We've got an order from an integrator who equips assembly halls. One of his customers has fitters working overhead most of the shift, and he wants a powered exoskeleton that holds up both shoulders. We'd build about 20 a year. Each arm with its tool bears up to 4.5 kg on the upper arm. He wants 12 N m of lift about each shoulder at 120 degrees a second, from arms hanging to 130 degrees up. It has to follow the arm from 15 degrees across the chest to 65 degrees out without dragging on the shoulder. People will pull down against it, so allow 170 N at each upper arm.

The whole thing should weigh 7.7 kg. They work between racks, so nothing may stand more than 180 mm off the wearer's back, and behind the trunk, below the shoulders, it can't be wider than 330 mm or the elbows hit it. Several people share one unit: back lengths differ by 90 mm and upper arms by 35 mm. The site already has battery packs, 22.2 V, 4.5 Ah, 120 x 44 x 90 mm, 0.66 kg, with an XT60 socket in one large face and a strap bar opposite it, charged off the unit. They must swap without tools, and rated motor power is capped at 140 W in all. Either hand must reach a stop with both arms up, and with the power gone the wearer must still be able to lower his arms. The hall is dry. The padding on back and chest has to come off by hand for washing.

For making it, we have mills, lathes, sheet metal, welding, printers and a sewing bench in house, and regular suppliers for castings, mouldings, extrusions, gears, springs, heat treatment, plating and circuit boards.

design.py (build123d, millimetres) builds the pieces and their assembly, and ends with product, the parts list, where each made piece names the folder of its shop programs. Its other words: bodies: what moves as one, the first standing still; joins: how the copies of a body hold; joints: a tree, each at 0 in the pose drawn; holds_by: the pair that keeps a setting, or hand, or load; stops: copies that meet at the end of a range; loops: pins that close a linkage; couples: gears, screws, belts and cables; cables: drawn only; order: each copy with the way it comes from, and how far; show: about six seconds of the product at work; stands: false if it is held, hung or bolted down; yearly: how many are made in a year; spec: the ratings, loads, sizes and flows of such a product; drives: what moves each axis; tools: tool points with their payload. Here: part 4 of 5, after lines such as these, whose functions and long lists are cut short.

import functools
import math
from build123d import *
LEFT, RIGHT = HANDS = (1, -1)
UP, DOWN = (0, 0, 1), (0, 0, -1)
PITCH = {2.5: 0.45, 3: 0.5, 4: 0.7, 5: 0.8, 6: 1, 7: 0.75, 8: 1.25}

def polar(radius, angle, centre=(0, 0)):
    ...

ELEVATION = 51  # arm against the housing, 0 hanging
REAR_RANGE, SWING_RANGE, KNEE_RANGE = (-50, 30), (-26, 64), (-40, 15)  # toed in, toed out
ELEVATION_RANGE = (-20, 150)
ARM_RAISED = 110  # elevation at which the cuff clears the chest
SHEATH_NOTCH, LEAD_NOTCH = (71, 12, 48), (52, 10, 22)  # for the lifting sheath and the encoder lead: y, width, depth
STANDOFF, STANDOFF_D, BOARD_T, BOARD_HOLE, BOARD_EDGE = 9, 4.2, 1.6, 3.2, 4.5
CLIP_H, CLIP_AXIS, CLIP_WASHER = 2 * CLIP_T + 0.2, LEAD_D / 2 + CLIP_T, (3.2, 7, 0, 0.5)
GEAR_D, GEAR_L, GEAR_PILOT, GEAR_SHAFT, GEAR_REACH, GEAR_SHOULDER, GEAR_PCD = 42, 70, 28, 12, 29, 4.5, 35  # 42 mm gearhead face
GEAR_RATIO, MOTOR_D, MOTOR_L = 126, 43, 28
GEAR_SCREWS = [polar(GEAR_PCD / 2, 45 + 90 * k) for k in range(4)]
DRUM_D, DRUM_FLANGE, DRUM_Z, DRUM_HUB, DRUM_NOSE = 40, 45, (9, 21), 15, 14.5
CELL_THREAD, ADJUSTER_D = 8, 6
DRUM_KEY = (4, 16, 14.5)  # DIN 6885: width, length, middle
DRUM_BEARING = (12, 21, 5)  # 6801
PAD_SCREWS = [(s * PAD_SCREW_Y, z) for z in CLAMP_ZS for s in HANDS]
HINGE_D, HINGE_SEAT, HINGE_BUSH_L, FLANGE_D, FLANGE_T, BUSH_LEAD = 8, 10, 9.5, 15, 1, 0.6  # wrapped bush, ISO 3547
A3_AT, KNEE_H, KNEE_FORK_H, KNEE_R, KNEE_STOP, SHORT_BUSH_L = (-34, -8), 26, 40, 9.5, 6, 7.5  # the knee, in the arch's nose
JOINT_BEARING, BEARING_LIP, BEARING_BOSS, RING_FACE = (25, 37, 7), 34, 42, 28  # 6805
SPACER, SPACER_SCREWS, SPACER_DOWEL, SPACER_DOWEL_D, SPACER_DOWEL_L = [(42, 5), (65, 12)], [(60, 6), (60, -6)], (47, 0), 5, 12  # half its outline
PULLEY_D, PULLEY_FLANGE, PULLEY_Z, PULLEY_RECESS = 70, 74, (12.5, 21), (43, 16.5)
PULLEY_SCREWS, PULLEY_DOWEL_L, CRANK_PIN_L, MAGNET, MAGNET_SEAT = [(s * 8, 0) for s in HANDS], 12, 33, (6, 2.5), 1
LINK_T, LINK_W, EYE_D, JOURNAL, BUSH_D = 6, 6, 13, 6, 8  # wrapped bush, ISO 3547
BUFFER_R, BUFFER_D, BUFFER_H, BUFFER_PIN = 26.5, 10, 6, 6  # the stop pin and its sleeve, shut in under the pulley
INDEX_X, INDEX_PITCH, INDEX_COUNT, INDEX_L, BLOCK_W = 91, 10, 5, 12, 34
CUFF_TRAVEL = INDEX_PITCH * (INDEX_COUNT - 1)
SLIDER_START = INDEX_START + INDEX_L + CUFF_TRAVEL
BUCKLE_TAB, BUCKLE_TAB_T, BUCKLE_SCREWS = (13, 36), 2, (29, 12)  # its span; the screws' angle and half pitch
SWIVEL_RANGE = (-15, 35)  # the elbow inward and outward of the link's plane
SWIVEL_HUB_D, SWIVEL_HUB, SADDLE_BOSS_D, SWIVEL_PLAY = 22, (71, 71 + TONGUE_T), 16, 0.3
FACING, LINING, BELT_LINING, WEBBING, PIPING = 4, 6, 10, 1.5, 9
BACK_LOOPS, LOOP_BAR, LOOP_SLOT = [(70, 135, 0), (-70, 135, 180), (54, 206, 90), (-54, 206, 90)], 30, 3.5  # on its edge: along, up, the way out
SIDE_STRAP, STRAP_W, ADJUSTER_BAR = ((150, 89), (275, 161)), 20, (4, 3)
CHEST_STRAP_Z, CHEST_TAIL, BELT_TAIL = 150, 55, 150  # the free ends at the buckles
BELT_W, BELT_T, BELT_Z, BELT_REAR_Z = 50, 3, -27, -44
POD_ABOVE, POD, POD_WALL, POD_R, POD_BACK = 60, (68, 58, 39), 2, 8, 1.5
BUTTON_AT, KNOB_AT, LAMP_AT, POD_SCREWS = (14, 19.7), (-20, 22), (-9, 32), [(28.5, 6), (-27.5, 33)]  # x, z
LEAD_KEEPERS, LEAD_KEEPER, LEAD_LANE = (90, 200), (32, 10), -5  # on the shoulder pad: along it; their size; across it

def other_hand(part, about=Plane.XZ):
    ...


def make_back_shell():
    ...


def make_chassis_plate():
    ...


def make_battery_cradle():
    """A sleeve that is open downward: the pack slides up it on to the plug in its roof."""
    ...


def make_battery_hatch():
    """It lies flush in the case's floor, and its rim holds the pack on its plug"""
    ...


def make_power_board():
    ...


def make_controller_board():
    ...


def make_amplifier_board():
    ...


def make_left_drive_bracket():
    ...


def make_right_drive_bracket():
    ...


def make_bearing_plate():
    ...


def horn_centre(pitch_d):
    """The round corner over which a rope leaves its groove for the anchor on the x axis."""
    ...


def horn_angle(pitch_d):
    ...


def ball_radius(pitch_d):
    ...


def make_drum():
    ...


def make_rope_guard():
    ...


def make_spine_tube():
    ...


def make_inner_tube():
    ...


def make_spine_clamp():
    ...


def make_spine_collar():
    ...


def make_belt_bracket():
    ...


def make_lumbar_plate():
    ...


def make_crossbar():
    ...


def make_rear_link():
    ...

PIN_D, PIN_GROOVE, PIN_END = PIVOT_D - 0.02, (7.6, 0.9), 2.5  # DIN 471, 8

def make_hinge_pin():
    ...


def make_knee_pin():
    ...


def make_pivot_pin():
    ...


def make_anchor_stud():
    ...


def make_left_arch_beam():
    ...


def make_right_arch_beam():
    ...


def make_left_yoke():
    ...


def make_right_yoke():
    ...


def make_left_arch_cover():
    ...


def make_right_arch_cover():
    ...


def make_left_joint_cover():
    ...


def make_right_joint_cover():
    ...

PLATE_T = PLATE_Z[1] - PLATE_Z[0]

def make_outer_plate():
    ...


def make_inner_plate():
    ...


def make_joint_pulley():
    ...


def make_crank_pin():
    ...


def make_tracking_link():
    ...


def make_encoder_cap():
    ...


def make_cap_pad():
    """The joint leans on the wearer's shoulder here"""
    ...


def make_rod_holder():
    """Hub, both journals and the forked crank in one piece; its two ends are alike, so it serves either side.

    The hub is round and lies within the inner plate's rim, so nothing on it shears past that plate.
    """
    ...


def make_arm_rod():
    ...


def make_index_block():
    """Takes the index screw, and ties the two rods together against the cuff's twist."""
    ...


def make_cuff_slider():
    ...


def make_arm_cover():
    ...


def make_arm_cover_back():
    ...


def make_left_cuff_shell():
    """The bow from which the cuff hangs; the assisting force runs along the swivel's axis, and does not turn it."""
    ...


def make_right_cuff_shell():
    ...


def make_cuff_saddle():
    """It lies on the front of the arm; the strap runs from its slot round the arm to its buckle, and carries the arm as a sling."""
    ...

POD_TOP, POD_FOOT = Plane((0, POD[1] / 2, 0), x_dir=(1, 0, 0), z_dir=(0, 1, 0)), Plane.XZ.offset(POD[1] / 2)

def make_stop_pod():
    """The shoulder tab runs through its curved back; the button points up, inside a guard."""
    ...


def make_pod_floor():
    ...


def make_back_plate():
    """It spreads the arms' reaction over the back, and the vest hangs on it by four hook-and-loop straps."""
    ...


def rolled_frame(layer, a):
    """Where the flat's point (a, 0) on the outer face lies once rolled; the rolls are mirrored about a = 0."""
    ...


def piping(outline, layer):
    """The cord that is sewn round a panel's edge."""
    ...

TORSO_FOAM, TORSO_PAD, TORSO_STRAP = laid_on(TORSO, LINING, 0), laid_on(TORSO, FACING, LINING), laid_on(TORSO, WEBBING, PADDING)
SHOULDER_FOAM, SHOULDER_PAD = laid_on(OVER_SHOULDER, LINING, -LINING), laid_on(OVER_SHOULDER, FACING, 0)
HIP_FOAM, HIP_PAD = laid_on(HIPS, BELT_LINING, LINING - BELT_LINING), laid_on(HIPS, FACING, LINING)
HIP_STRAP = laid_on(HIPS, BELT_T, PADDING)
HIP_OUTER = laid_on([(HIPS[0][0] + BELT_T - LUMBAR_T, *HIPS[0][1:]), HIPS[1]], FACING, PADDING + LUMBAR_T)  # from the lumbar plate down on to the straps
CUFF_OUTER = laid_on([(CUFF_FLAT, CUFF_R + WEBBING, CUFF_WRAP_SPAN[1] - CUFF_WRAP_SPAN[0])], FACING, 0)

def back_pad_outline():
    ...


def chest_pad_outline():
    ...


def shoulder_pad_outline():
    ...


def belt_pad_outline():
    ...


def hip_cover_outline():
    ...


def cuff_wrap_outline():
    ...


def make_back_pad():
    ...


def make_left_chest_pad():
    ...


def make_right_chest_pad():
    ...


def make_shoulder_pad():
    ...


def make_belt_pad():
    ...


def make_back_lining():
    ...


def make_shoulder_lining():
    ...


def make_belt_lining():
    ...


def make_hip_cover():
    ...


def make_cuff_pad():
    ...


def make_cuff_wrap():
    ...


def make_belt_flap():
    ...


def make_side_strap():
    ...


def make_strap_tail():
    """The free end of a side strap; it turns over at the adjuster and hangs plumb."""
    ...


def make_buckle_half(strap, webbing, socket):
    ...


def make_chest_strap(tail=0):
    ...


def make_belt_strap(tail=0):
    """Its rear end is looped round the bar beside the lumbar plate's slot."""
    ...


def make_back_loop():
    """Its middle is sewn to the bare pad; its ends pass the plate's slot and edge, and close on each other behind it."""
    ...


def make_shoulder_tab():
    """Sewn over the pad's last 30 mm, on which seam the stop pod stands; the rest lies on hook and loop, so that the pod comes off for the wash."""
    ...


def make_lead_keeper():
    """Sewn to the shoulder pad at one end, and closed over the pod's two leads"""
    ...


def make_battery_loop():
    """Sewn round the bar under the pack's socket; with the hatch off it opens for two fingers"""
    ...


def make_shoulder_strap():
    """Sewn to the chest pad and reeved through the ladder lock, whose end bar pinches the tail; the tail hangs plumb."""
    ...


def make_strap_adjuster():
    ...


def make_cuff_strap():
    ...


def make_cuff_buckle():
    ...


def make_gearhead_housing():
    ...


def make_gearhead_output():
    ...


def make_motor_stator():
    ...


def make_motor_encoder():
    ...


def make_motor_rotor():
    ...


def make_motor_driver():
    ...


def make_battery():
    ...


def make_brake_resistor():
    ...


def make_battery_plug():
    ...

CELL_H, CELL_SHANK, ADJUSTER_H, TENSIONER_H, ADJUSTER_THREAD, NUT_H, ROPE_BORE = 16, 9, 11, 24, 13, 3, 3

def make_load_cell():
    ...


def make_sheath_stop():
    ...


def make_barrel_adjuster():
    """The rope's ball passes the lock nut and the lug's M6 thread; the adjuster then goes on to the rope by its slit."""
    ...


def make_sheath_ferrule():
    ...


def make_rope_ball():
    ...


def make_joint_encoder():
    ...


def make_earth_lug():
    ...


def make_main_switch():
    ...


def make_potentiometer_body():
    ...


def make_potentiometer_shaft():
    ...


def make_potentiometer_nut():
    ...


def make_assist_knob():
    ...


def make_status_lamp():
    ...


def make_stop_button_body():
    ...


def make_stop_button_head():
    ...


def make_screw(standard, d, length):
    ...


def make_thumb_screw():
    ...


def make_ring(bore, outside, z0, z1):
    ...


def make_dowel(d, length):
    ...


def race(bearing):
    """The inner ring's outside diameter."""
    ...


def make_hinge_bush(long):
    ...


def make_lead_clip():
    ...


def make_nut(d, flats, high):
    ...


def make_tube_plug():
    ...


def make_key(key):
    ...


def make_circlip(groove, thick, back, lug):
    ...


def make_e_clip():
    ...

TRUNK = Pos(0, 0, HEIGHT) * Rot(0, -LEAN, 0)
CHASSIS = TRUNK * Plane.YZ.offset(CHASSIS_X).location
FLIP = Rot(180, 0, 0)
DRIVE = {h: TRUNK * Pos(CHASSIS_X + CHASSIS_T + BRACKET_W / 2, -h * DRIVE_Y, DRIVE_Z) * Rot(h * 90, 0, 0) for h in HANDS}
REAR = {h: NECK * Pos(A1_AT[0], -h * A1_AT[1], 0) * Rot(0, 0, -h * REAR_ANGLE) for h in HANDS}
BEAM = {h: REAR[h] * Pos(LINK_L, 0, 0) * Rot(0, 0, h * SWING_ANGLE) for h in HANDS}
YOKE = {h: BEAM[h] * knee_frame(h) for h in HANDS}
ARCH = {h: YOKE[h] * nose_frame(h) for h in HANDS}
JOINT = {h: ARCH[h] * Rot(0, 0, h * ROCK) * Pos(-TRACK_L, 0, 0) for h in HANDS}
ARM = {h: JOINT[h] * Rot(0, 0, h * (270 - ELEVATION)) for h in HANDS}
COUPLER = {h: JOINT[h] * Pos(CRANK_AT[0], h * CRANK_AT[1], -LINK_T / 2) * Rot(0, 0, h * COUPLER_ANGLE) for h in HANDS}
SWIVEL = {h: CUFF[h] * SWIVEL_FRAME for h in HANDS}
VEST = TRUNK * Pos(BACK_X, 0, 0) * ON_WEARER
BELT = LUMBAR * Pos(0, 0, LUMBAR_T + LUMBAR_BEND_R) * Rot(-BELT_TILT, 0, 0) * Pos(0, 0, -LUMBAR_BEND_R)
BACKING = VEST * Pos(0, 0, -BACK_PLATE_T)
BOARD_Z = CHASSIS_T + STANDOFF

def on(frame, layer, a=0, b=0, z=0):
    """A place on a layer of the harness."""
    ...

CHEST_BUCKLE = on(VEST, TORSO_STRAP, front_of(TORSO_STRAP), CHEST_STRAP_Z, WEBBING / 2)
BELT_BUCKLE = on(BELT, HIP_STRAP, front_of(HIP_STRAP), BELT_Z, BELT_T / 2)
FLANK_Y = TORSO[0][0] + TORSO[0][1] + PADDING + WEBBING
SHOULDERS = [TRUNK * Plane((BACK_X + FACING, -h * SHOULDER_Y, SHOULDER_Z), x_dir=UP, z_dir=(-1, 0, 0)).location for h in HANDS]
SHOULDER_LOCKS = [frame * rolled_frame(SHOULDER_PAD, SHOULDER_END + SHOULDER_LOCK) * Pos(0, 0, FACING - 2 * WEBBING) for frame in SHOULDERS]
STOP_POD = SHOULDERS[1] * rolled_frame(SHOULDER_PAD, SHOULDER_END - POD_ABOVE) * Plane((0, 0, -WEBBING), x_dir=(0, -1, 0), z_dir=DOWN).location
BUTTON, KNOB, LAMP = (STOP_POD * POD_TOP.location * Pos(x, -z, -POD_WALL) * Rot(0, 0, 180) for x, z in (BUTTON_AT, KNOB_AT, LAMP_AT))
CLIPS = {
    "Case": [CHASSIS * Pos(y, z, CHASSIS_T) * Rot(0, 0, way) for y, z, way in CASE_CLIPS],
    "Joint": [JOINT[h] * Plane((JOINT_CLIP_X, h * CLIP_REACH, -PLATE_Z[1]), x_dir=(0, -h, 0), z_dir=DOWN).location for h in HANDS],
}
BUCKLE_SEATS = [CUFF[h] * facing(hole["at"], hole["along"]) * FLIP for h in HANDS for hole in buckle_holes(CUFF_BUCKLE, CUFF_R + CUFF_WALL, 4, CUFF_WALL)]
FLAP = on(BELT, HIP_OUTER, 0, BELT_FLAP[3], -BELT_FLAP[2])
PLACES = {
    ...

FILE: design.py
    "Buckle insert": [frame * Pos(0, 0, -0.1) for frame in BUCKLE_SEATS],
    "Buckle screw": [frame * Pos(0, 0, BUCKLE_TAB_T) for frame in BUCKLE_SEATS],
    "Back pad": [VEST],
    "Back plate": [BACKING],
    "Back loop": [BACKING * Pos(a, b) * Rot(0, 0, way) for a, b, way in BACK_LOOPS],
    "Pad screw": [VEST * Pos(*p) for p in PAD_SCREWS],
    "Back pad piping": [VEST],
    "Back lining": [on(VEST, TORSO_FOAM)],
    "Shoulder lining": [frame * Pos(0, 0, FACING) for frame in SHOULDERS],
    "Shoulder pad": SHOULDERS,
    "Shoulder pad piping": SHOULDERS,
    "Shoulder tab": SHOULDER_LOCKS,
    "Shoulder adjuster": SHOULDER_LOCKS,
    "Shoulder strap": SHOULDER_LOCKS,
    "Left chest pad": [VEST],
    "Right chest pad": [VEST],
    "Left chest pad piping": [VEST],
    "Right chest pad piping": [VEST],
    "Left side strap": [on(VEST, TORSO_STRAP)],
    "Right side strap": [on(VEST, TORSO_STRAP)],
    "Strap adjuster": [on(VEST, TORSO_STRAP, h * (SIDE_STRAP[1][0] - 8), SIDE_STRAP[1][1] - 5) * Rot(0, 0, h * 30) for h in HANDS],
    "Strap tail": [TRUNK * Plane.XZ.offset(h * (FLANK_Y + ADJUSTER_BAR[1] + 1.5 * WEBBING)).location for h in HANDS],
    "Left chest strap": [on(VEST, TORSO_STRAP)],
    "Right chest strap": [on(VEST, TORSO_STRAP)],
    "Chest buckle socket": [CHEST_BUCKLE],
    "Chest buckle plug": [CHEST_BUCKLE],
    "Belt lining": [on(BELT, HIP_FOAM)],
    "Belt pad": [BELT],
    "Belt pad piping": [BELT],
    "Hip cover": [on(BELT, HIP_OUTER)],
    "Hip cover piping": [on(BELT, HIP_OUTER)],
    "Belt flap": [FLAP],
    "Left belt strap": [on(BELT, HIP_STRAP)],
    "Right belt strap": [on(BELT, HIP_STRAP)],
    "Belt buckle socket": [BELT_BUCKLE],
    "Belt buckle plug": [BELT_BUCKLE],
    "Stop pod": [STOP_POD],
    "Pod floor": [STOP_POD * POD_FOOT.location],
    "Pod screw": [STOP_POD * POD_FOOT.location * Pos(*p, POD_WALL) for p in POD_SCREWS],
    "Lead keeper": [SHOULDERS[1] * rolled_frame(SHOULDER_PAD, a) * Pos(0, LEAD_LANE) * FLIP for a in LEAD_KEEPERS],
    "Stop button body": [BUTTON * Pos(0, 0, POD_WALL)],
    "Stop button head": [BUTTON * Pos(0, 0, POD_WALL)],
    "Stop button nut": [BUTTON * Pos(0, 0, -4)],
    "Potentiometer body": [KNOB],
    "Potentiometer shaft": [KNOB],
    "Potentiometer nut": [KNOB],
    "Assist knob": [KNOB],
    "Status lamp": [LAMP * Pos(0, 0, -1)],
}


def placed(name, piece):
    return [place * piece for place in PLACES[name]]


# Screws in metal go in with medium threadlocker, except the index, collar and hatch screws, which the wearer sets.
SCREWS = {
    "Shell screw": ("ISO7380", 4, 8),
    "Cradle screw": ("ISO4762", 3, 8),
    "Board screw": ("ISO4762", 3, 6),
    "Driver screw": ("ISO4762", 3, 6),
    "Resistor screw": ("ISO4762", 3, 8),
    "Bracket screw": ("ISO7380", 4, 10),
    "Gearhead screw": ("ISO10642", 4, 16),
    "Plug screw": ("TAPPING", 2.2, 9.5),
    "Pod screw": ("TAPPING", 2.2, 6.5),
    "Pulley screw": ("ISO10642", 4, 12),
    "Guard screw": ("ISO4762", 3, 16),
    "Bearing plate screw": ("ISO10642", 4, 16),
    "Clamp screw": ("ISO4762", 5, 30),
    "Collar screw": ("ISO4762", 4, 14),
    "Spine stop screw": ("ISO4762", 4, 10),
    "Lumbar screw": ("ISO7380", 5, 16),
    "Crossbar screw": ("ISO7380", 5, 40),
    "Arch screw": ("ISO4762", 3, 10),
    "Arch foot screw": ("ISO7380", 3, 16),
    "Plate screw": ("ISO4762", 4, 16),
    "Cover screw": ("ISO7380", 3, 12),
    "Hidden cover screw": ("ISO7380", 3, 8),
    "Cap screw": ("ISO4762", 3, 8),
    "Encoder screw": ("TAPPING", 2.2, 6.5),
    "Rod screw": ("ISO4026", 4, 4),
    "Block screw": ("ISO4026", 4, 4),
    "Index screw": ("ISO7380", 4, 10),
    "Tip screw": ("ISO7380", 4, 10),
    "Cuff screw": ("ISO7380", 4, 20),
    "Buckle screw": ("ISO7380", 3, 6),
    "Pad screw": ("ISO7380", 4, 8),
    "Bond screw": ("ISO7380", 3, 6),
    "Case clip screw": ("ISO7380", 3, 6),
    "Joint clip screw": ("ISO7380", 3, 8),
}

if __name__ == "__main__":
    small_circlip = make_circlip(PIN_GROOVE[0], 0.8, 1.5, 3.2)
    chest_piping = piping(chest_pad_outline(), TORSO_PAD)
    side_strap = make_side_strap()
    short_bush = make_hinge_bush(SHORT_BUSH_L)
    assembly = Compound(
        children=[
            *placed("Chassis plate", make_chassis_plate()),  # Chassis plate
            *placed("Back shell", make_back_shell()),  # Back shell
            *placed("Shell insert", make_ring(4, 5, -6, 0)),  # Shell insert
            *placed("Shell screw", make_screw(*SCREWS["Shell screw"])),  # Shell screw
            *placed("Battery", make_battery()),  # Battery
            *placed("Battery loop", make_battery_loop()),  # Battery loop
            *placed("Battery cradle", make_battery_cradle()),  # Battery cradle
            *placed("Cradle screw", make_screw(*SCREWS["Cradle screw"])),  # Cradle screw
            *placed("Standoff", make_ring(3, STANDOFF_D, 0, BOARD_Z)),  # Standoff
            *placed("Board screw", make_screw(*SCREWS["Board screw"])),  # Board screw
            *placed("Power board", make_power_board()),  # Power board
            *placed("Controller board", make_controller_board()),  # Controller board
            *placed("Amplifier board", make_amplifier_board()),  # Amplifier board
            *placed("Motor driver", make_motor_driver()),  # Motor driver
            *placed("Driver screw", make_screw(*SCREWS["Driver screw"])),  # Driver screw
            *placed("Brake resistor", make_brake_resistor()),  # Brake resistor
            *placed("Resistor screw", make_screw(*SCREWS["Resistor screw"])),  # Resistor screw
            *placed("Case clip", make_lead_clip()),  # Case clip
            *placed("Case clip washer", make_ring(*CLIP_WASHER)),  # Case clip washer
            *placed("Case clip screw", make_screw(*SCREWS["Case clip screw"])),  # Case clip screw
            *placed("Main switch", make_main_switch()),  # Main switch
            *placed("Battery plug", make_battery_plug()),  # Battery plug
            *placed("Plug screw", make_screw(*SCREWS["Plug screw"])),  # Plug screw
            *placed("Battery hatch", make_battery_hatch()),  # Battery hatch
            *placed("Hatch insert", make_ring(4, 5, -6, 0)),  # Hatch insert

            *placed("Hatch screw", make_thumb_screw()),  # Hatch screw
            *placed("Left drive bracket", make_left_drive_bracket()),  # Left drive bracket
            *placed("Right drive bracket", make_right_drive_bracket()),  # Right drive bracket
            *placed("Bracket screw", make_screw(*SCREWS["Bracket screw"])),  # Bracket screw
            *placed("Gearhead housing", make_gearhead_housing()),  # Gearhead housing
            *placed("Gearhead output", make_gearhead_output()),  # Gearhead output
            *placed("Motor stator", make_motor_stator()),  # Motor stator
            *placed("Motor encoder", make_motor_encoder()),  # Motor encoder
            *placed("Motor rotor", make_motor_rotor()),  # Motor rotor
            *placed("Gearhead screw", make_screw(*SCREWS["Gearhead screw"])),  # Gearhead screw
            *placed("Drum key", make_key(DRUM_KEY)),  # Drum key
            *placed("Drum", make_drum()),  # Drum
            *placed("Drum ball", make_rope_ball()),  # Drum ball
            *placed("Rope guard", make_rope_guard()),  # Rope guard
            *placed("Guard screw", make_screw(*SCREWS["Guard screw"])),  # Guard screw
            *placed("Bearing plate", make_bearing_plate()),  # Bearing plate
            *placed("Bearing plate dowel", make_dowel(3, 12)),  # Bearing plate dowel
            *placed("Bearing plate screw", make_screw(*SCREWS["Bearing plate screw"])),  # Bearing plate screw
            *placed("Drum bearing outer", make_ring(race(DRUM_BEARING) + 0.1, DRUM_BEARING[1], 0, DRUM_BEARING[2])),  # Drum bearing outer
            *placed("Drum bearing inner", make_ring(DRUM_BEARING[0], race(DRUM_BEARING), 0, DRUM_BEARING[2])),  # Drum bearing inner
            *placed("Load cell", make_load_cell()),  # Load cell
            *placed("Sheath stop", make_sheath_stop()),  # Sheath stop
            *placed("Sheath ferrule", make_sheath_ferrule()),  # Sheath ferrule
            *placed("Spine tube", make_spine_tube()),  # Spine tube
            *placed("Spine clamp", make_spine_clamp()),  # Spine clamp
            *placed("Clamp screw", make_screw(*SCREWS["Clamp screw"])),  # Clamp screw
            *placed("Spine collar", make_spine_collar()),  # Spine collar
            *placed("Collar screw", make_screw(*SCREWS["Collar screw"])),  # Collar screw
            *placed("Spine stop screw", make_screw(*SCREWS["Spine stop screw"])),  # Spine stop screw
            *placed("Inner tube", make_inner_tube()),  # Inner tube
            *placed("Belt bracket", make_belt_bracket()),  # Belt bracket
            *placed("Bracket pin", make_ring(2.4, 4, 0, 40)),  # Bracket pin
            *placed("Lumbar plate", make_lumbar_plate()),  # Lumbar plate
            *placed("Lumbar screw", make_screw(*SCREWS["Lumbar screw"])),  # Lumbar screw
            *placed("Crossbar", make_crossbar()),  # Crossbar
            *placed("Tube plug", make_tube_plug()),  # Tube plug
            *placed("Crossbar screw", make_screw(*SCREWS["Crossbar screw"])),  # Crossbar screw
            *placed("Rear link", make_rear_link()),  # Rear link
            *placed("Hinge bush", make_hinge_bush(HINGE_BUSH_L)),  # Hinge bush
            *placed("Hinge pin", make_hinge_pin()),  # Hinge pin
            *placed("Hinge circlip", small_circlip),  # Hinge circlip
            *placed("Left arch beam", make_left_arch_beam()),  # Left arch beam
            *placed("Right arch beam", make_right_arch_beam()),  # Right arch beam
            *placed("Left arch cover", make_left_arch_cover()),  # Left arch cover
            *placed("Right arch cover", make_right_arch_cover()),  # Right arch cover
            *placed("Arch screw", make_screw(*SCREWS["Arch screw"])),  # Arch screw
            *placed("Arch foot screw", make_screw(*SCREWS["Arch foot screw"])),  # Arch foot screw
            *placed("Left yoke", make_left_yoke()),  # Left yoke
            *placed("Right yoke", make_right_yoke()),  # Right yoke
            *placed("Knee bush", short_bush),  # Knee bush
            *placed("Knee pin", make_knee_pin()),  # Knee pin
            *placed("Knee circlip", small_circlip),  # Knee circlip
            *placed("Pivot bush", short_bush),  # Pivot bush
            *placed("Anchor stud", make_anchor_stud()),  # Anchor stud
            *placed("Bond screw", make_screw(*SCREWS["Bond screw"])),  # Bond screw
            *placed("Anchor clip", make_e_clip()),  # Anchor clip
            *placed("Pivot pin", make_pivot_pin()),  # Pivot pin
            *placed("Pivot circlip", small_circlip),  # Pivot circlip
            *placed("Outer plate", make_outer_plate()),  # Outer plate
            *placed("Inner plate", make_inner_plate()),  # Inner plate
            *placed("Plate screw", make_screw(*SCREWS["Plate screw"])),  # Plate screw
            *placed("Plate dowel", make_dowel(SPACER_DOWEL_D, SPACER_DOWEL_L)),  # Plate dowel
            *placed("Stop pin", make_dowel(BUFFER_PIN, PLATE_T + BUFFER_H)),  # Stop pin
            *placed("Stop buffer", make_ring(BUFFER_PIN, BUFFER_D, 0, BUFFER_H)),  # Stop buffer
            *placed("Joint bearing outer", make_ring(race(JOINT_BEARING) + 0.1, JOINT_BEARING[1], 0, JOINT_BEARING[2])),  # Joint bearing outer
            *placed("Joint bearing inner", make_ring(JOINT_BEARING[0], race(JOINT_BEARING), 0, JOINT_BEARING[2])),  # Joint bearing inner
            *placed("Barrel adjuster", make_barrel_adjuster()),  # Barrel adjuster
            *placed("Adjuster nut", make_nut(6, 10, NUT_H)),  # Adjuster nut
            *placed("Left joint cover", make_left_joint_cover()),  # Left joint cover
            *placed("Right joint cover", make_right_joint_cover()),  # Right joint cover
            *placed("Cover screw", make_screw(*SCREWS["Cover screw"])),  # Cover screw
            *placed("Earth lug", make_earth_lug()),  # Earth lug
            *placed("Cover insert", make_ring(3, 4, -4, 0)),  # Cover insert
            *placed("Hidden cover screw", make_screw(*SCREWS["Hidden cover screw"])),  # Hidden cover screw
            *placed("Encoder cap", make_encoder_cap()),  # Encoder cap
            *placed("Cap pad", make_cap_pad()),  # Cap pad
            *placed("Cap screw", make_screw(*SCREWS["Cap screw"])),  # Cap screw
            *placed("Joint encoder", make_joint_encoder()),  # Joint encoder
            *placed("Encoder screw", make_screw(*SCREWS["Encoder screw"])),  # Encoder screw
            *placed("Joint clip", make_lead_clip()),  # Joint clip
            *placed("Joint clip washer", make_ring(*CLIP_WASHER)),  # Joint clip washer
            *placed("Joint clip screw", make_screw(*SCREWS["Joint clip screw"])),  # Joint clip screw
            *placed("Encoder magnet", make_ring(0, MAGNET[0], 0, MAGNET[1])),  # Encoder magnet
            *placed("Joint pulley", make_joint_pulley()),  # Joint pulley
            *placed("Pulley ball", make_rope_ball()),  # Pulley ball
            *placed("Pulley screw", make_screw(*SCREWS["Pulley screw"])),  # Pulley screw
            *placed("Pulley dowel", make_dowel(JOURNAL, PULLEY_DOWEL_L)),  # Pulley dowel
            *placed("Crank pin", make_crank_pin()),  # Crank pin
            *placed("Tracking link", make_tracking_link()),  # Tracking link
            *placed("Link bush", make_ring(JOURNAL, BUSH_D, 0, LINK_T)),  # Link bush
            *placed("Rod holder", make_rod_holder()),  # Rod holder
            *placed("Arm rod", make_arm_rod()),  # Arm rod
            *placed("Rod screw", make_screw(*SCREWS["Rod screw"])),  # Rod screw
            *placed("Index block", make_index_block()),  # Index block
            *placed("Block screw", make_screw(*SCREWS["Block screw"])),  # Block screw
            *placed("Index screw", make_screw(*SCREWS["Index screw"])),  # Index screw
            *placed("Cuff slider", make_cuff_slider()),  # Cuff slider
            *placed("Arm cover", make_arm_cover()),  # Arm cover
            *placed("Arm cover back", make_arm_cover_back()),  # Arm cover back
            *placed("Tip screw", make_screw(*SCREWS["Tip screw"])),  # Tip screw
            *placed("Left cuff shell", make_left_cuff_shell()),  # Left cuff shell
            *placed("Right cuff shell", make_right_cuff_shell()),  # Right cuff shell
            *placed("Cuff screw", make_screw(*SCREWS["Cuff screw"])),  # Cuff screw
            *placed("Swivel bush", short_bush),  # Swivel bush
            *placed("Swivel pin", make_pivot_pin()),  # Swivel pin
            *placed("Swivel circlip", small_circlip),  # Swivel circlip
            *placed("Cuff saddle", make_cuff_saddle()),  # Cuff saddle
            *placed("Cuff pad", make_cuff_pad()),  # Cuff pad
            *placed("Cuff wrap", make_cuff_wrap()),  # Cuff wrap
            *placed("Cuff wrap piping", piping(cuff_wrap_outline(), CUFF_OUTER)),  # Cuff wrap piping
            *placed("Cuff strap", make_cuff_strap()),  # Cuff strap
            *placed("Cuff buckle", make_cuff_buckle()),  # Cuff buckle
            *placed("Buckle insert", make_ring(3, 4, -4, 0)),  # Buckle insert
            *placed("Buckle screw", make_screw(*SCREWS["Buckle screw"])),  # Buckle screw
            *placed("Back pad", make_back_pad()),  # Back pad
            *placed("Back plate", make_back_plate()),  # Back plate
            *placed("Back loop", make_back_loop()),  # Back loop
            *placed("Pad screw", make_screw(*SCREWS["Pad screw"])),  # Pad screw
            *placed("Back pad piping", piping(back_pad_outline(), TORSO_PAD)),  # Back pad piping
            *placed("Back lining", make_back_lining()),  # Back lining
            *placed("Shoulder lining", make_shoulder_lining()),  # Shoulder lining
            *placed("Shoulder pad", make_shoulder_pad()),  # Shoulder pad
            *placed("Shoulder tab", make_shoulder_tab()),  # Shoulder tab
            *placed("Shoulder adjuster", make_strap_adjuster()),  # Shoulder adjuster
            *placed("Shoulder strap", make_shoulder_strap()),  # Shoulder strap
            *placed("Shoulder pad piping", piping(shoulder_pad_outline(), SHOULDER_PAD)),  # Shoulder pad piping
            *placed("Left chest pad", make_left_chest_pad()),  # Left chest pad
            *placed("Right chest pad", make_right_chest_pad()),  # Right chest pad
            *placed("Left chest pad piping", chest_piping),  # Left chest pad piping
            *placed("Right chest pad piping", other_hand(chest_piping, Plane.YZ)),  # Right chest pad piping
            *placed("Left side strap", side_strap),  # Left side strap
            *placed("Right side strap", other_hand(side_strap, Plane.YZ)),  # Right side strap
            *placed("Strap adjuster", make_strap_adjuster()),  # Strap adjuster
            *placed("Strap tail", make_strap_tail()),  # Strap tail
            *placed("Left chest strap", make_chest_strap(CHEST_TAIL)),  # Left chest strap
            *placed("Right chest strap", other_hand(make_chest_strap(), Plane.YZ)),  # Right chest strap
            *placed("Chest buckle socket", make_buckle_half(STRAP_W, WEBBING, True)),  # Chest buckle socket
            *placed("Chest buckle plug", make_buckle_half(STRAP_W, WEBBING, False)),  # Chest buckle plug
            *placed("Belt lining", make_belt_lining()),  # Belt lining
            *placed("Belt pad", make_belt_pad()),  # Belt pad
            *placed("Belt pad piping", piping(belt_pad_outline(), HIP_PAD)),  # Belt pad piping
            *placed("Hip cover", make_hip_cover()),  # Hip cover
            *placed("Hip cover piping", piping(hip_cover_outline(), HIP_OUTER)),  # Hip cover piping
            *placed("Belt flap", make_belt_flap()),  # Belt flap
            *placed("Left belt strap", make_belt_strap(BELT_TAIL)),  # Left belt strap
            *placed("Right belt strap", other_hand(make_belt_strap(), Plane.YZ)),  # Right belt strap
            *placed("Belt buckle socket", make_buckle_half(BELT_W, BELT_T, True)),  # Belt buckle socket
            *placed("Belt buckle plug", make_buckle_half(BELT_W, BELT_T, False)),  # Belt buckle plug
            *placed("Stop pod", make_stop_pod()),  # Stop pod
            *placed("Stop button body", make_stop_button_body()),  # Stop button body
            *placed("Stop button head", make_stop_button_head()),  # Stop button head
            *placed("Stop button nut", make_nut(16, 19, 4)),  # Stop button nut
            *placed("Potentiometer body", make_potentiometer_body()),  # Potentiometer body
            *placed("Potentiometer shaft", make_potentiometer_shaft()),  # Potentiometer shaft
            *placed("Potentiometer nut", make_potentiometer_nut()),  # Potentiometer nut
            *placed("Assist knob", make_assist_knob()),  # Assist knob
            *placed("Status lamp", make_status_lamp()),  # Status lamp
            *placed("Pod floor", make_pod_floor()),  # Pod floor
            *placed("Pod screw", make_screw(*SCREWS["Pod screw"])),  # Pod screw
            *placed("Lead keeper", make_lead_keeper()),  # Lead keeper
        ]
    )


# ---------------------------------------------------------------- the product

SIDE = {LEFT: "left", RIGHT: "right"}


def every(*names):
    return [f"{name}-{k + 1}" for name in names for k in range(len(PLACES[name]))]


def of(hand, *names):
    """The copies on one side; a name in lower case is a handed piece."""
    found = []
    for name in names:
        copies = every(name) if name in PLACES else every(f"{SIDE[hand].title()} {name}") * 2
        found += copies[: len(copies) // 2] if hand == LEFT else copies[len(copies) // 2 :]
    return found


def spot(frame, at=(0, 0, 0), hand=LEFT):
    return [round(v, 4) for v in (frame * Pos(at[0], hand * at[1], at[2])).position]


def aim(frame, way=UP, hand=LEFT):
    return [round(v, 6) for v in (frame * Pos(way[0], hand * way[1], way[2])).position - frame.position]


def made(material, finish, *names):
    return {name: {"folder": name.lower().replace(" ", "_"), "material": material, "finish": finish} for name in names}


def bought(what, finish, material, grams, *names, **more):
    return {name: {"bought": what, "finish": finish, "material": material, "grams": grams, **more} for name in names}


def thread(male, d, z0, z1, at=(0, 0)):
    return {"male": male, "d": d, "pitch": PITCH.get(d, 1), "from": [*at, z0], "to": [*at, z1]}


AL7075, AL6061 = "aluminium 7075-T6", "aluminium 6061-T6"
ANODISED, CLOTH = "#1d1d21 anodised", "#26262c fabric"
GEAR_MOTOR = "gear motor: planetary gearbox 42 mm, 126 to 1, 18 N m, with flat brushless motor 45 mm, 24 V 70 W, Hall sensors and encoder"
STOP_BUTTON = "emergency stop button 16 mm, low 30 mm head, twist release, 2 NC, 24 V 3 A"
POTENTIOMETER = "rotary potentiometer 16 mm, 10k linear, D shaft 20, M7"
COMPOSITE = "mild steel strip with sintered bronze and PTFE lining"
PADS = ["Back pad", "Shoulder pad", "Left chest pad", "Right chest pad", "Belt pad", "Hip cover", "Cuff wrap"]

PIECES = {
    **made("PA12", "#17171a gloss paint", "Back shell", "Left joint cover", "Right joint cover", "Arm cover", "Arm cover back", "Left cuff shell", "Right cuff shell"),
    **made("PA12", "#303136 plastic", "Left arch cover", "Right arch cover"),
    **made("PA12", "black plastic", "Encoder cap", "Battery cradle", "Battery hatch", "Stop pod", "Pod floor", "Cuff saddle"),
    **made(AL7075, ANODISED, "Rear link", "Left arch beam", "Right arch beam", "Left yoke", "Right yoke", "Outer plate", "Inner plate", "Rod holder"),
    **made(AL7075, "aluminium", "Joint pulley", "Drum", "Cuff slider"),
    **made("alloy steel 42CrMo4", "zinc steel", "Index block"),  # quenched and tempered as sold
    **made(AL6061, ANODISED, "Chassis plate", "Crossbar", "Spine clamp", "Belt bracket", "Inner tube"),
    **made(AL6061, "aluminium", "Left drive bracket", "Right drive bracket", "Bearing plate"),
    **made(AL6061, "#70747e anodised", "Spine tube", "Spine collar"),
    **made("aluminium 5052-H32", ANODISED, "Lumbar plate", "Back plate"),
    **made("stainless steel 420", "stainless steel", "Hinge pin", "Knee pin", "Pivot pin", "Anchor stud", "Crank pin"),
    "Swivel pin": {"folder": "pivot_pin", "material": "stainless steel 420", "finish": "stainless steel"},
    **made("stainless steel 304", "stainless steel", "Tracking link"),
    **made("stainless steel 420", "stainless steel", "Arm rod"),
    **made("acetal (POM)", "white plastic", "Rope guard"),
    **made("FR4", "green plastic", "Power board", "Controller board", "Amplifier board"),
    **made("fabric", CLOTH, *PADS, "Belt flap"),  # knitted spacer fabric
    **made("foam", CLOTH, "Cuff pad", "Cap pad", "Back lining", "Shoulder lining", "Belt lining"),
    **{name: {"bought": f"{standard} {'M' * (standard != 'TAPPING')}{d}x{length}", "finish": "stainless steel"} for name, (standard, d, length) in SCREWS.items()},
    **{f"{what} bearing {ring}": {"bought": f"BEARING {number}"} for what, number in (("Drum", 6801), ("Joint", 6805)) for ring in ("inner", "outer")},
    "Shell insert": {"bought": "INSERT M4x6"},
    "Hatch insert": {"bought": "INSERT M4x6"},
    "Cover insert": {"bought": "INSERT M3x4"},
    "Buckle insert": {"bought": "INSERT M3x4"},
    "Standoff": {"bought": "STANDOFF M3x12"},
    **{f"{where} clip washer": {"bought": "ISO7089 M3"} for where in CLIPS},
    "Adjuster nut": {"bought": "ISO4035 M6"},
    "Bearing plate dowel": {"bought": "ISO2338 3x12"},
    "Plate dowel": {"bought": "ISO2338 5x12"},
    "Pulley dowel": {"bought": "ISO2338 6x12"},
    "Anchor clip": {"bought": "DIN6799 5"},
    "Encoder magnet": {"bought": "MAGNET 6x2.5"},
    "Main switch": {"bought": "SWITCH rocker"},
    "Status lamp": {"bought": "LED 5"},
    **bought(GEAR_MOTOR, "steel", "steel", 290, "Gearhead housing", threads=[thread(False, 4, 0, -11, p) for p in GEAR_SCREWS]),
    **bought(GEAR_MOTOR, "steel", "steel", 200, "Gearhead output"),
    **bought(GEAR_MOTOR, "copper", "steel and copper", 80, "Motor stator"),
    **bought(GEAR_MOTOR, "blackened steel", "steel", 61, "Motor rotor"),
    **bought(GEAR_MOTOR, "green plastic", "FR4", 9, "Motor encoder"),
    **bought("brushless servo driver, 10 to 50 V, 5 A, 15 A peak, current control, Hall and encoder inputs", "dark grey plastic", "aluminium and plastic", 45, "Motor driver"),
    **bought("lithium-ion battery pack 6S2P, 22.2 V 4.5 Ah, cased, with protection board, balancer, thermistor, XT60 socket and strap bar, 120 x 44 x 90", "blue plastic", "lithium cells", 660, "Battery"),
    **bought("thick-film power resistor 8.2 ohm, TO-247, insulated back, 100 W on a heat sink", "black plastic", "ceramic and epoxy", 5, "Brake resistor"),
    **bought("panel plug XT60, 30 A, with flange", "yellow plastic", "pa6", 6, "Battery plug"),
    **bought("knurled thumb screw M4 x 10, low, head 16 x 3.5", "blackened steel", "steel", 6.1, "Hatch screw", threads=[thread(True, 4, 0, -10)]),
    **bought("hollow in-line load cell 1 kN, M8, bore 5, for 5 mm sheath", "stainless steel", "stainless steel", 15, "Load cell", threads=[thread(True, CELL_THREAD, 0, -CELL_SHANK)]),
    **bought("slotted Bowden barrel adjuster M6, slit 2.2, for 5 mm sheath", "nickel", "brass", 4.5, "Barrel adjuster", threads=[thread(True, ADJUSTER_D, 0, -ADJUSTER_THREAD)]),
    **bought("self-tensioning Bowden stop M8, bore 5, for 5 mm sheath, 8 mm stroke, 15 to 40 N", "nickel", "brass", 16, "Sheath stop", threads=[thread(True, CELL_THREAD, 0, -CELL_SHANK)]),
    **bought("end ferrule 6.4 x 10, crimped on the ready-made Bowden cable's sheath", "nickel", "brass", 1.3, "Sheath ferrule"),
    **bought("ball nipple 4.8, swaged on the ready-made Bowden cable's rope", "stainless steel", "stainless steel", 0.35, "Drum ball", "Pulley ball"),
    **bought("absolute magnetic encoder module, 14 bit, SSI, 3.3 V", "green plastic", "FR4", 2, "Joint encoder"),
    **bought("bare ring terminal 1.5 mm2, M3, long barrel", "tin", "copper", 1, "Earth lug"),
    **bought("flanged composite bush 8 x 10 x 9.5, flange 15", "tin-plated steel", COMPOSITE, 2.75, "Hinge bush"),
    **bought("flanged composite bush 8 x 10 x 7.5, flange 15", "tin-plated steel", COMPOSITE, 2.33, "Knee bush", "Pivot bush", "Swivel bush"),
    **bought("wrapped composite bush 6 x 8 x 6", "tin-plated steel", COMPOSITE, 0.99, "Link bush"),
    **bought("hardened dowel pin 6 m6 x 10, steel, ISO 8734", "bright steel", "hardened steel", 2.2, "Stop pin"),
    **bought("nylon P-clip 3 mm, 10 wide, M4, black", "black plastic", "pa6", 0.5, "Case clip", "Joint clip"),
    **bought("parallel key DIN6885 A 4 x 4 x 16, steel C45", "bright steel", "steel C45", 1.9, "Drum key"),
    **bought("shaft circlip DIN 471 8 x 0.8, groove 7.6 x 0.9", "blackened spring steel", "spring steel", 0.24, "Hinge circlip", "Knee circlip", "Pivot circlip", "Swivel circlip", flexible=True),
    **bought("low ribbed end plug for 1 inch tube, 3 mm wall, polyethylene", "black plastic", "ldpe", 1.6, "Tube plug"),
    **bought("spring pin ISO 8752 4 x 40", "blackened spring steel", "spring steel", 2.4, "Bracket pin"),
    **bought("polyurethane buffer sleeve 6 x 10 x 6, 95 Shore A", "black rubber", "rubber", 0.4, "Stop buffer"),
    **bought(STOP_BUTTON, "black plastic", "pa6", 10, "Stop button body", threads=[thread(True, 16, -9.5, 0)]),
    **bought(STOP_BUTTON, "red plastic", "pa6", 6, "Stop button head"),
    **bought(STOP_BUTTON, "grey plastic", "pa6", 1.5, "Stop button nut", threads=[thread(False, 16, 0, 4)]),
    **bought(POTENTIOMETER, "zinc-plated steel", "steel", 6.5, "Potentiometer body", threads=[thread(True, 7, 1, 7)]),
    **bought(POTENTIOMETER, "aluminium", "aluminium", 1.6, "Potentiometer shaft"),
    **bought(POTENTIOMETER, "zinc-plated steel", "steel", 0.8, "Potentiometer nut", threads=[thread(False, 7, 2.5, 4.5)]),
    **bought("fluted push-on knob 15 x 16 for a 6 mm D shaft, black", "black plastic", "abs", 1.9, "Assist knob"),
    **bought("flat nylon piping 9 x 4, by the metre", CLOTH, "fabric", 14, "Back pad piping", "Shoulder pad piping", "Hip cover piping"),
    **bought("flat nylon piping 9 x 4, by the metre", CLOTH, "fabric", 6, "Left chest pad piping", "Right chest pad piping"),
    **bought("flat nylon piping 9 x 4, by the metre", CLOTH, "fabric", 22, "Belt pad piping"),
    **bought("flat nylon piping 9 x 4, by the metre", CLOTH, "fabric", 3, "Cuff wrap piping"),
    **bought("polyester webbing 20 mm, by the metre", "#34343a fabric", "fabric", 4, "Left side strap", "Right side strap", "Strap tail", "Left chest strap", "Right chest strap"),
    **bought("polyester webbing 20 mm, by the metre", "#34343a fabric", "fabric", 2, "Shoulder strap", "Shoulder tab", "Battery loop"),
    **bought("back-to-back hook-and-loop strap 20 mm, by the metre", "#1b1b20 fabric", "fabric", 2, "Back loop"),
    **bought("back-to-back hook-and-loop strap 10 mm, by the metre", "#1b1b20 fabric", "fabric", 0.3, "Lead keeper"),
    **bought("heavy polyester webbing 50 x 3, by the metre", "#1b1b20 fabric", "fabric", 33, "Left belt strap", "Right belt strap"),
    **bought("polyester webbing 38 mm, by the metre", "#1b1b20 fabric", "fabric", 6, "Cuff strap"),
    **bought("cam buckle 38 mm, curved, with screw tab, acetal", "black plastic", "pom", 14, "Cuff buckle"),
    **bought("ladder-lock strap adjuster 20 mm, acetal", "black plastic", "pom", 2, "Strap adjuster", "Shoulder adjuster"),
    **bought("side-release buckle for 20 mm webbing, ladder-lock plug, acetal", "black plastic", "pom", 3, "Chest buckle socket", "Chest buckle plug"),
    **bought("side-release buckle for 50 mm webbing, ladder-lock plug, acetal", "black plastic", "pom", 15, "Belt buckle socket", "Belt buckle plug"),
}
CLIP_SETS = {where: [f"{where} clip{part}" for part in ("", " washer", " screw")] for where in CLIPS}


def side_bodies(h):
    bodies = {
        "rear link": of(h, "Rear link", "Hinge pin", "Hinge circlip"),
        "arch": of(h, "arch beam", "arch cover", "Arch screw", "Arch foot screw", "Knee pin", "Knee circlip") + of(h, "Hinge bush")[2:],
        "yoke": of(h, "yoke", "Knee bush", "Pivot bush", "Anchor stud", "Anchor clip", "Bond screw"),
        "housing": of(h, "Outer plate", "Inner plate", "Plate screw", "Plate dowel", "Stop pin", "Stop buffer", "Joint bearing outer", "Barrel adjuster", "Adjuster nut", "Pivot pin", "Pivot circlip")
        + of(h, "joint cover", "Cover screw", "Earth lug", "Cover insert", "Hidden cover screw", "Encoder cap", "Cap pad", "Cap screw", "Joint encoder", "Encoder screw", *CLIP_SETS["Joint"]),
        "arm": of(h, "Rod holder", "Crank pin", "Encoder magnet", "Joint pulley", "Pulley ball", "Pulley screw", "Pulley dowel", "Joint bearing inner", "Arm rod", "Rod screw", "Index block", "Block screw"),
        "tracking link": of(h, "Tracking link", "Link bush"),
        "index screw": of(h, "Index screw"),
        "cuff": of(h, "Cuff slider", "Arm cover", "Arm cover back", "Tip screw", "cuff shell", "Cuff screw", "Swivel bush"),
        "saddle": of(h, "Cuff saddle", "Swivel pin", "Swivel circlip", "Cuff pad", "Cuff wrap", "Cuff wrap piping", "Cuff strap", "Cuff buckle", "Buckle insert", "Buckle screw"),
        "drum": of(h, "Gearhead output", "Drum", "Drum ball", "Drum key", "Drum bearing inner"),
        "rotor": of(h, "Motor rotor"),
    }
    return {f"{SIDE[h]} {name}": copies for name, copies in bodies.items()}


BELT_TEXTILES = ["Belt lining", "Belt pad", "Belt pad piping", "Left belt strap", "Right belt strap", "Hip cover", "Hip cover piping", "Belt flap"]
BODIES = {
    "frame": every("Chassis plate"),
    "belt": every("Inner tube", "Belt bracket", "Bracket pin", "Lumbar plate", "Lumbar screw", "Belt buckle socket", "Belt buckle plug", *BELT_TEXTILES),
    **side_bodies(LEFT),
    **side_bodies(RIGHT),
}


def side_joins(h):
    listed = [
        ("Drum bearing outer", "Bearing plate", "press"),
        ("Drum bearing inner", "Gearhead output", "press"),  # a push fit
        ("Bearing plate dowel", "drive bracket", "press"),
        ("Pivot bush", "yoke", "press"),
        ("Knee bush", "yoke", "press"),
        ("Link bush", "Tracking link", "press"),
        ("Crank pin", "Rod holder", "press"),
        ("Pulley dowel", "Rod holder", "press"),
        ("Plate dowel", "Inner plate", "press"),
        ("Stop pin", "Outer plate", "press"),
        ("Joint bearing inner", "Rod holder", "press"),  # a push fit
        ("Cover insert", "joint cover", "press"),  # all inserts are knurled and set hot
        ("Buckle insert", "Cuff saddle", "press"),
        ("Swivel bush", "cuff shell", "press"),
        ("Swivel pin", "Cuff saddle", "press"),
        ("Encoder magnet", "Rod holder", "glue"),  # magnetised across its diameter
        ("Cap pad", "Encoder cap", "glue"),
        ("Cuff pad", "Cuff saddle", "glue"),  # self-adhesive hook-and-loop tape
        ("Cuff strap", "Cuff wrap", "sew"),
        ("Cuff strap", "Cuff buckle", "sew"),
        ("Shoulder tab", "Shoulder pad", "sew"),
        ("Shoulder tab", "Shoulder adjuster", "sew"),
        ("Shoulder strap", "chest pad", "sew"),
        ("side strap", "chest pad", "sew"),  # it runs back through a sewn loop to its adjuster
        ("chest strap", "chest pad", "sew"),
        ("side strap", "Strap adjuster", "sew"),
        ("Strap tail", "side strap", "sew"),
    ]
    half = {LEFT: "plug-1", RIGHT: "socket-1"}[h]  # at the plug the webbing is only reeved, so that it can be pulled tight
    seats = zip(of(h, "Hinge bush", "Joint bearing outer"), ["Crossbar-1"] * 2 + of(h, "arch beam") * 2 + of(h, "Outer plate", "Inner plate"))
    # the belt straps are sewn down as far as the hips, so that the buckle can ride over the pad: girths of 800 to 1050
    sewn = [("Shoulder pad", "Back pad-1"), ("side strap", "Back pad-1"), ("belt strap", "Belt pad-1"), ("belt strap", "Hip cover-1"), ("chest strap", f"Chest buckle {half}"), ("belt strap", f"Belt buckle {half}")]
    return [[copy, *of(h, b), how] for a, b, how in listed for copy in of(h, a)] + [[a, b, "press"] for a, b in seats] + [[*of(h, a), b, "sew"] for a, b in sewn]


JOINS = [
    *side_joins(LEFT),
    *side_joins(RIGHT),
    *[[insert, "Back shell-1", "press"] for insert in every("Shell insert", "Hatch insert")],
    *[[loop, "Back pad-1", "sew"] for loop in every("Back loop")],
    *[[cord, pad, "sew"] for name in PADS for cord, pad in zip(every(f"{name} piping"), every(name))],
    *[[foam, pad, "glue"] for name in ("Back", "Shoulder", "Belt") for foam, pad in zip(every(f"{name} lining"), every(f"{name} pad"))],
    ["Tube plug-1", "Spine tube-1", "press"],
    *[[clamp, "Spine tube-1", "clamp"] for clamp in every("Spine clamp", "Spine collar")],
    ["Crossbar-1", "Spine tube-1", "glue"],  # retaining compound takes up the play; the cross screws and the pin carry the load
    ["Belt bracket-1", "Inner tube-1", "glue"],
    *[[standoff, "Chassis plate-1", "press"] for standoff in every("Standoff")],  # self-clinching
    ["Main switch-1", "Back shell-1", "snap"],
    ["Bracket pin-1", "Belt bracket-1", "press"],
    ["Belt flap-1", "Hip cover-1", "sew"],
    *[[keeper, "Shoulder pad-2", "sew"] for keeper in every("Lead keeper")],
    ["Assist knob-1", "Potentiometer shaft-1", "press"],
    ["Status lamp-1", "Stop pod-1", "glue"],
]
INDEX_TURNS = 360 * 15
# How the free joints follow the arm while the wearer's shoulder stays where it is; hanging clear of the ribs, it shifts by 23 mm.
FREE_JOINTS = ("rear pivot", "swing", "knee", "cuff swivel")
HANGING, AHEAD, SIDEWAYS = (-30, 58, -20, 28), (-44, 55, -39, 0), (29, -9, 0, 27)


def side_joints(h):
    s = SIDE[h]

    def joint(name, kind, carrier, moves, frame, way, **more):
        return {"name": f"{s} {name}", "type": kind, "on": carrier if carrier == "frame" else f"{s} {carrier}", "moves": f"{s} {moves}", "at": spot(frame), "axis": aim(frame, way), **more}

    raised = {f"{s} elevation": ARM_RAISED - ELEVATION}  # across the chest only with the arm raised, and one rear hinge opens as the other closes
    beside = {f"{s} {name}": angle for name, angle in zip(FREE_JOINTS, HANGING)}
    return [
        joint("rear pivot", "hinge", "frame", "rear link", REAR[h], (0, 0, h), range=REAR_RANGE, holds_by="hand", after={**raised, f"{s} swing": 30}),
        joint("swing", "hinge", "rear link", "arch", BEAM[h], (0, 0, h), range=SWING_RANGE, holds_by="hand", after={**raised, f"{s} rear pivot": REAR_RANGE[1]}),
        joint("knee", "hinge", "arch", "yoke", YOKE[h], (0, 0, h), range=KNEE_RANGE, holds_by="hand", after={**raised, f"{s} swing": 30}),
        joint("tracking", "hinge", "yoke", "housing", ARCH[h], (0, 0, -h)),
        joint("elevation", "hinge", "housing", "arm", JOINT[h], (0, 0, -h), range=[a - ELEVATION for a in ELEVATION_RANGE], after=beside),
        joint("crank pin", "hinge", "arm", "tracking link", COUPLER[h] * Pos(0, 0, LINK_T / 2), UP),
        joint("index screw", "screw", "arm", "index screw", ARM[h] * Pos(INDEX_X, 0, 0), UP, pitch=PITCH[4], range=[0, INDEX_TURNS], comes_out=True),
        joint("cuff setting", "slide", "arm", "cuff", ARM[h] * Pos(SLIDER_START, 0, 0), (-1, 0, 0), range=[0, CUFF_TRAVEL], after={f"{s} index screw": INDEX_TURNS, f"{s} swing": 10}, holds_by=of(h, "Index screw", "Arm cover")),
        joint("cuff swivel", "hinge", "cuff", "saddle", SWIVEL[h] * Pos(0, 0, sum(SWIVEL_HUB) / 2), (0, 0, h), range=SWIVEL_RANGE, holds_by="hand", after=raised),
        joint("drum", "hinge", "frame", "drum", DRIVE[h], (0, 0, -h)),
        joint("rotor", "hinge", "frame", "rotor", DRIVE[h] * Pos(0, 0, -GEAR_L), (0, 0, -h)),
    ]


def side_stops(h):
    s = SIDE[h]
    return [
        *[{"joint": f"{s} rear pivot", "at": end, "between": ["Crossbar-1", *of(h, "Rear link")]} for end in REAR_RANGE],
        *[{"joint": f"{s} swing", "at": end, "between": of(h, "Rear link", "arch beam")} for end in SWING_RANGE],
        *[{"joint": f"{s} knee", "at": end, "between": of(h, "arch beam", "yoke")} for end in KNEE_RANGE],
        *[{"joint": f"{s} cuff swivel", "at": end, "between": of(h, "cuff shell", "Cuff saddle")} for end in SWIVEL_RANGE],
        {"joint": f"{s} cuff setting", "at": 0, "between": of(h, "Index block", "Arm cover")},
        {"joint": f"{s} cuff setting", "at": CUFF_TRAVEL, "between": of(h, "Index block", "Cuff slider")},
    ]


def side_couples(h):
    s = SIDE[h]
    return [
        {"follows": f"{s} drum", "drive": f"{s} elevation", "ratio": PULLEY_D / DRUM_D, "cable": True},
        {"follows": f"{s} rotor", "drive": f"{s} drum", "ratio": GEAR_RATIO, "between": of(h, "Motor rotor", "Gearhead output"), "unit": True},
    ]


# ---------------------------------------------------------------- cables


def cable(d, finish, *runs):
    return {"d": d, "finish": finish, "through": [point for run in runs for point in run]}


def run(body, frame, hand, *points):
    """Points (x, y, z, and the direction there) in a frame, on a body."""
    body = body if body in BODIES else f"{SIDE[hand]} {body}"
    return [[body, spot(frame, p[:3], hand), aim(frame, tuple(Vector(p[3:]).normalized()), hand)] for p in points]


def backward(points):
    return [[body, at, [-v for v in way]] for body, at, way in reversed(points)]


def anchored(pitch_d, anchor, last, z):
    """A rope from its ball, over the horn and along the groove to the angle where it leaves."""
    way = math.copysign(1, last - anchor)
    first = anchor + way * horn_angle(pitch_d)
    count = math.ceil(abs(last - first) / 30)
    slot = [(*polar(r, anchor), z, *polar(1, anchor), 0) for r in (ball_radius(pitch_d), horn_centre(pitch_d)[0])]
    return slot + [(*polar(pitch_d / 2, a := first + (last - first) * k / count), z, *polar(1, a + way * 90), 0) for k in range(count + 1)]


def plug(board, at, hand=RIGHT):
    """A socket on a board, in the chassis's frame; its twin on the left is mirrored."""
    return -hand * (board[0] + at[0]), board[1] + at[1], BOARD_Z + BOARD_T


def jumper(d, finish, a, b, rise=24):
    """A lead that arches from one upright socket on the chassis to another."""
    top = ((a[0] + b[0]) / 2, (a[1] + b[1]) / 2, max(a[2], b[2]) + rise, b[0] - a[0], b[1] - a[1], 0)
    return cable(d, finish, run("frame", CHASSIS, LEFT, (*a, *UP), top, (*b, *DOWN)))


# The sheaths' ways beside the arch and in the case. The lifting sheath is 460 long: its bow beside the arch pays out as the arm swings ahead.
# The lowering sheath's loop in the case pays out the 75 mm that they take at most, and closes from R58 to R46 for it
LIFTING_WAY = [(78, 41, -4, 1, 0.1, -0.4), (190, 15, -50, 0.6, -1, -0.3)], [(42, -SHEATH_NOTCH[0], 256, -0.35, -0.1, -1)]
LOWERING_WAY = (
    [(64, -39, 11, 1, -0.18, -0.14), (107, -75, -15, 0.21, -1, -0.67)],
    [(26, -113, 175, 0.18, 0.58, -1), (53, -69, 116, 0.79, 1, -0.47), (94, -6, 169, -0.1, 0.05, 1), (50, -53, 228, -0.72, -1, 0.02)],
)
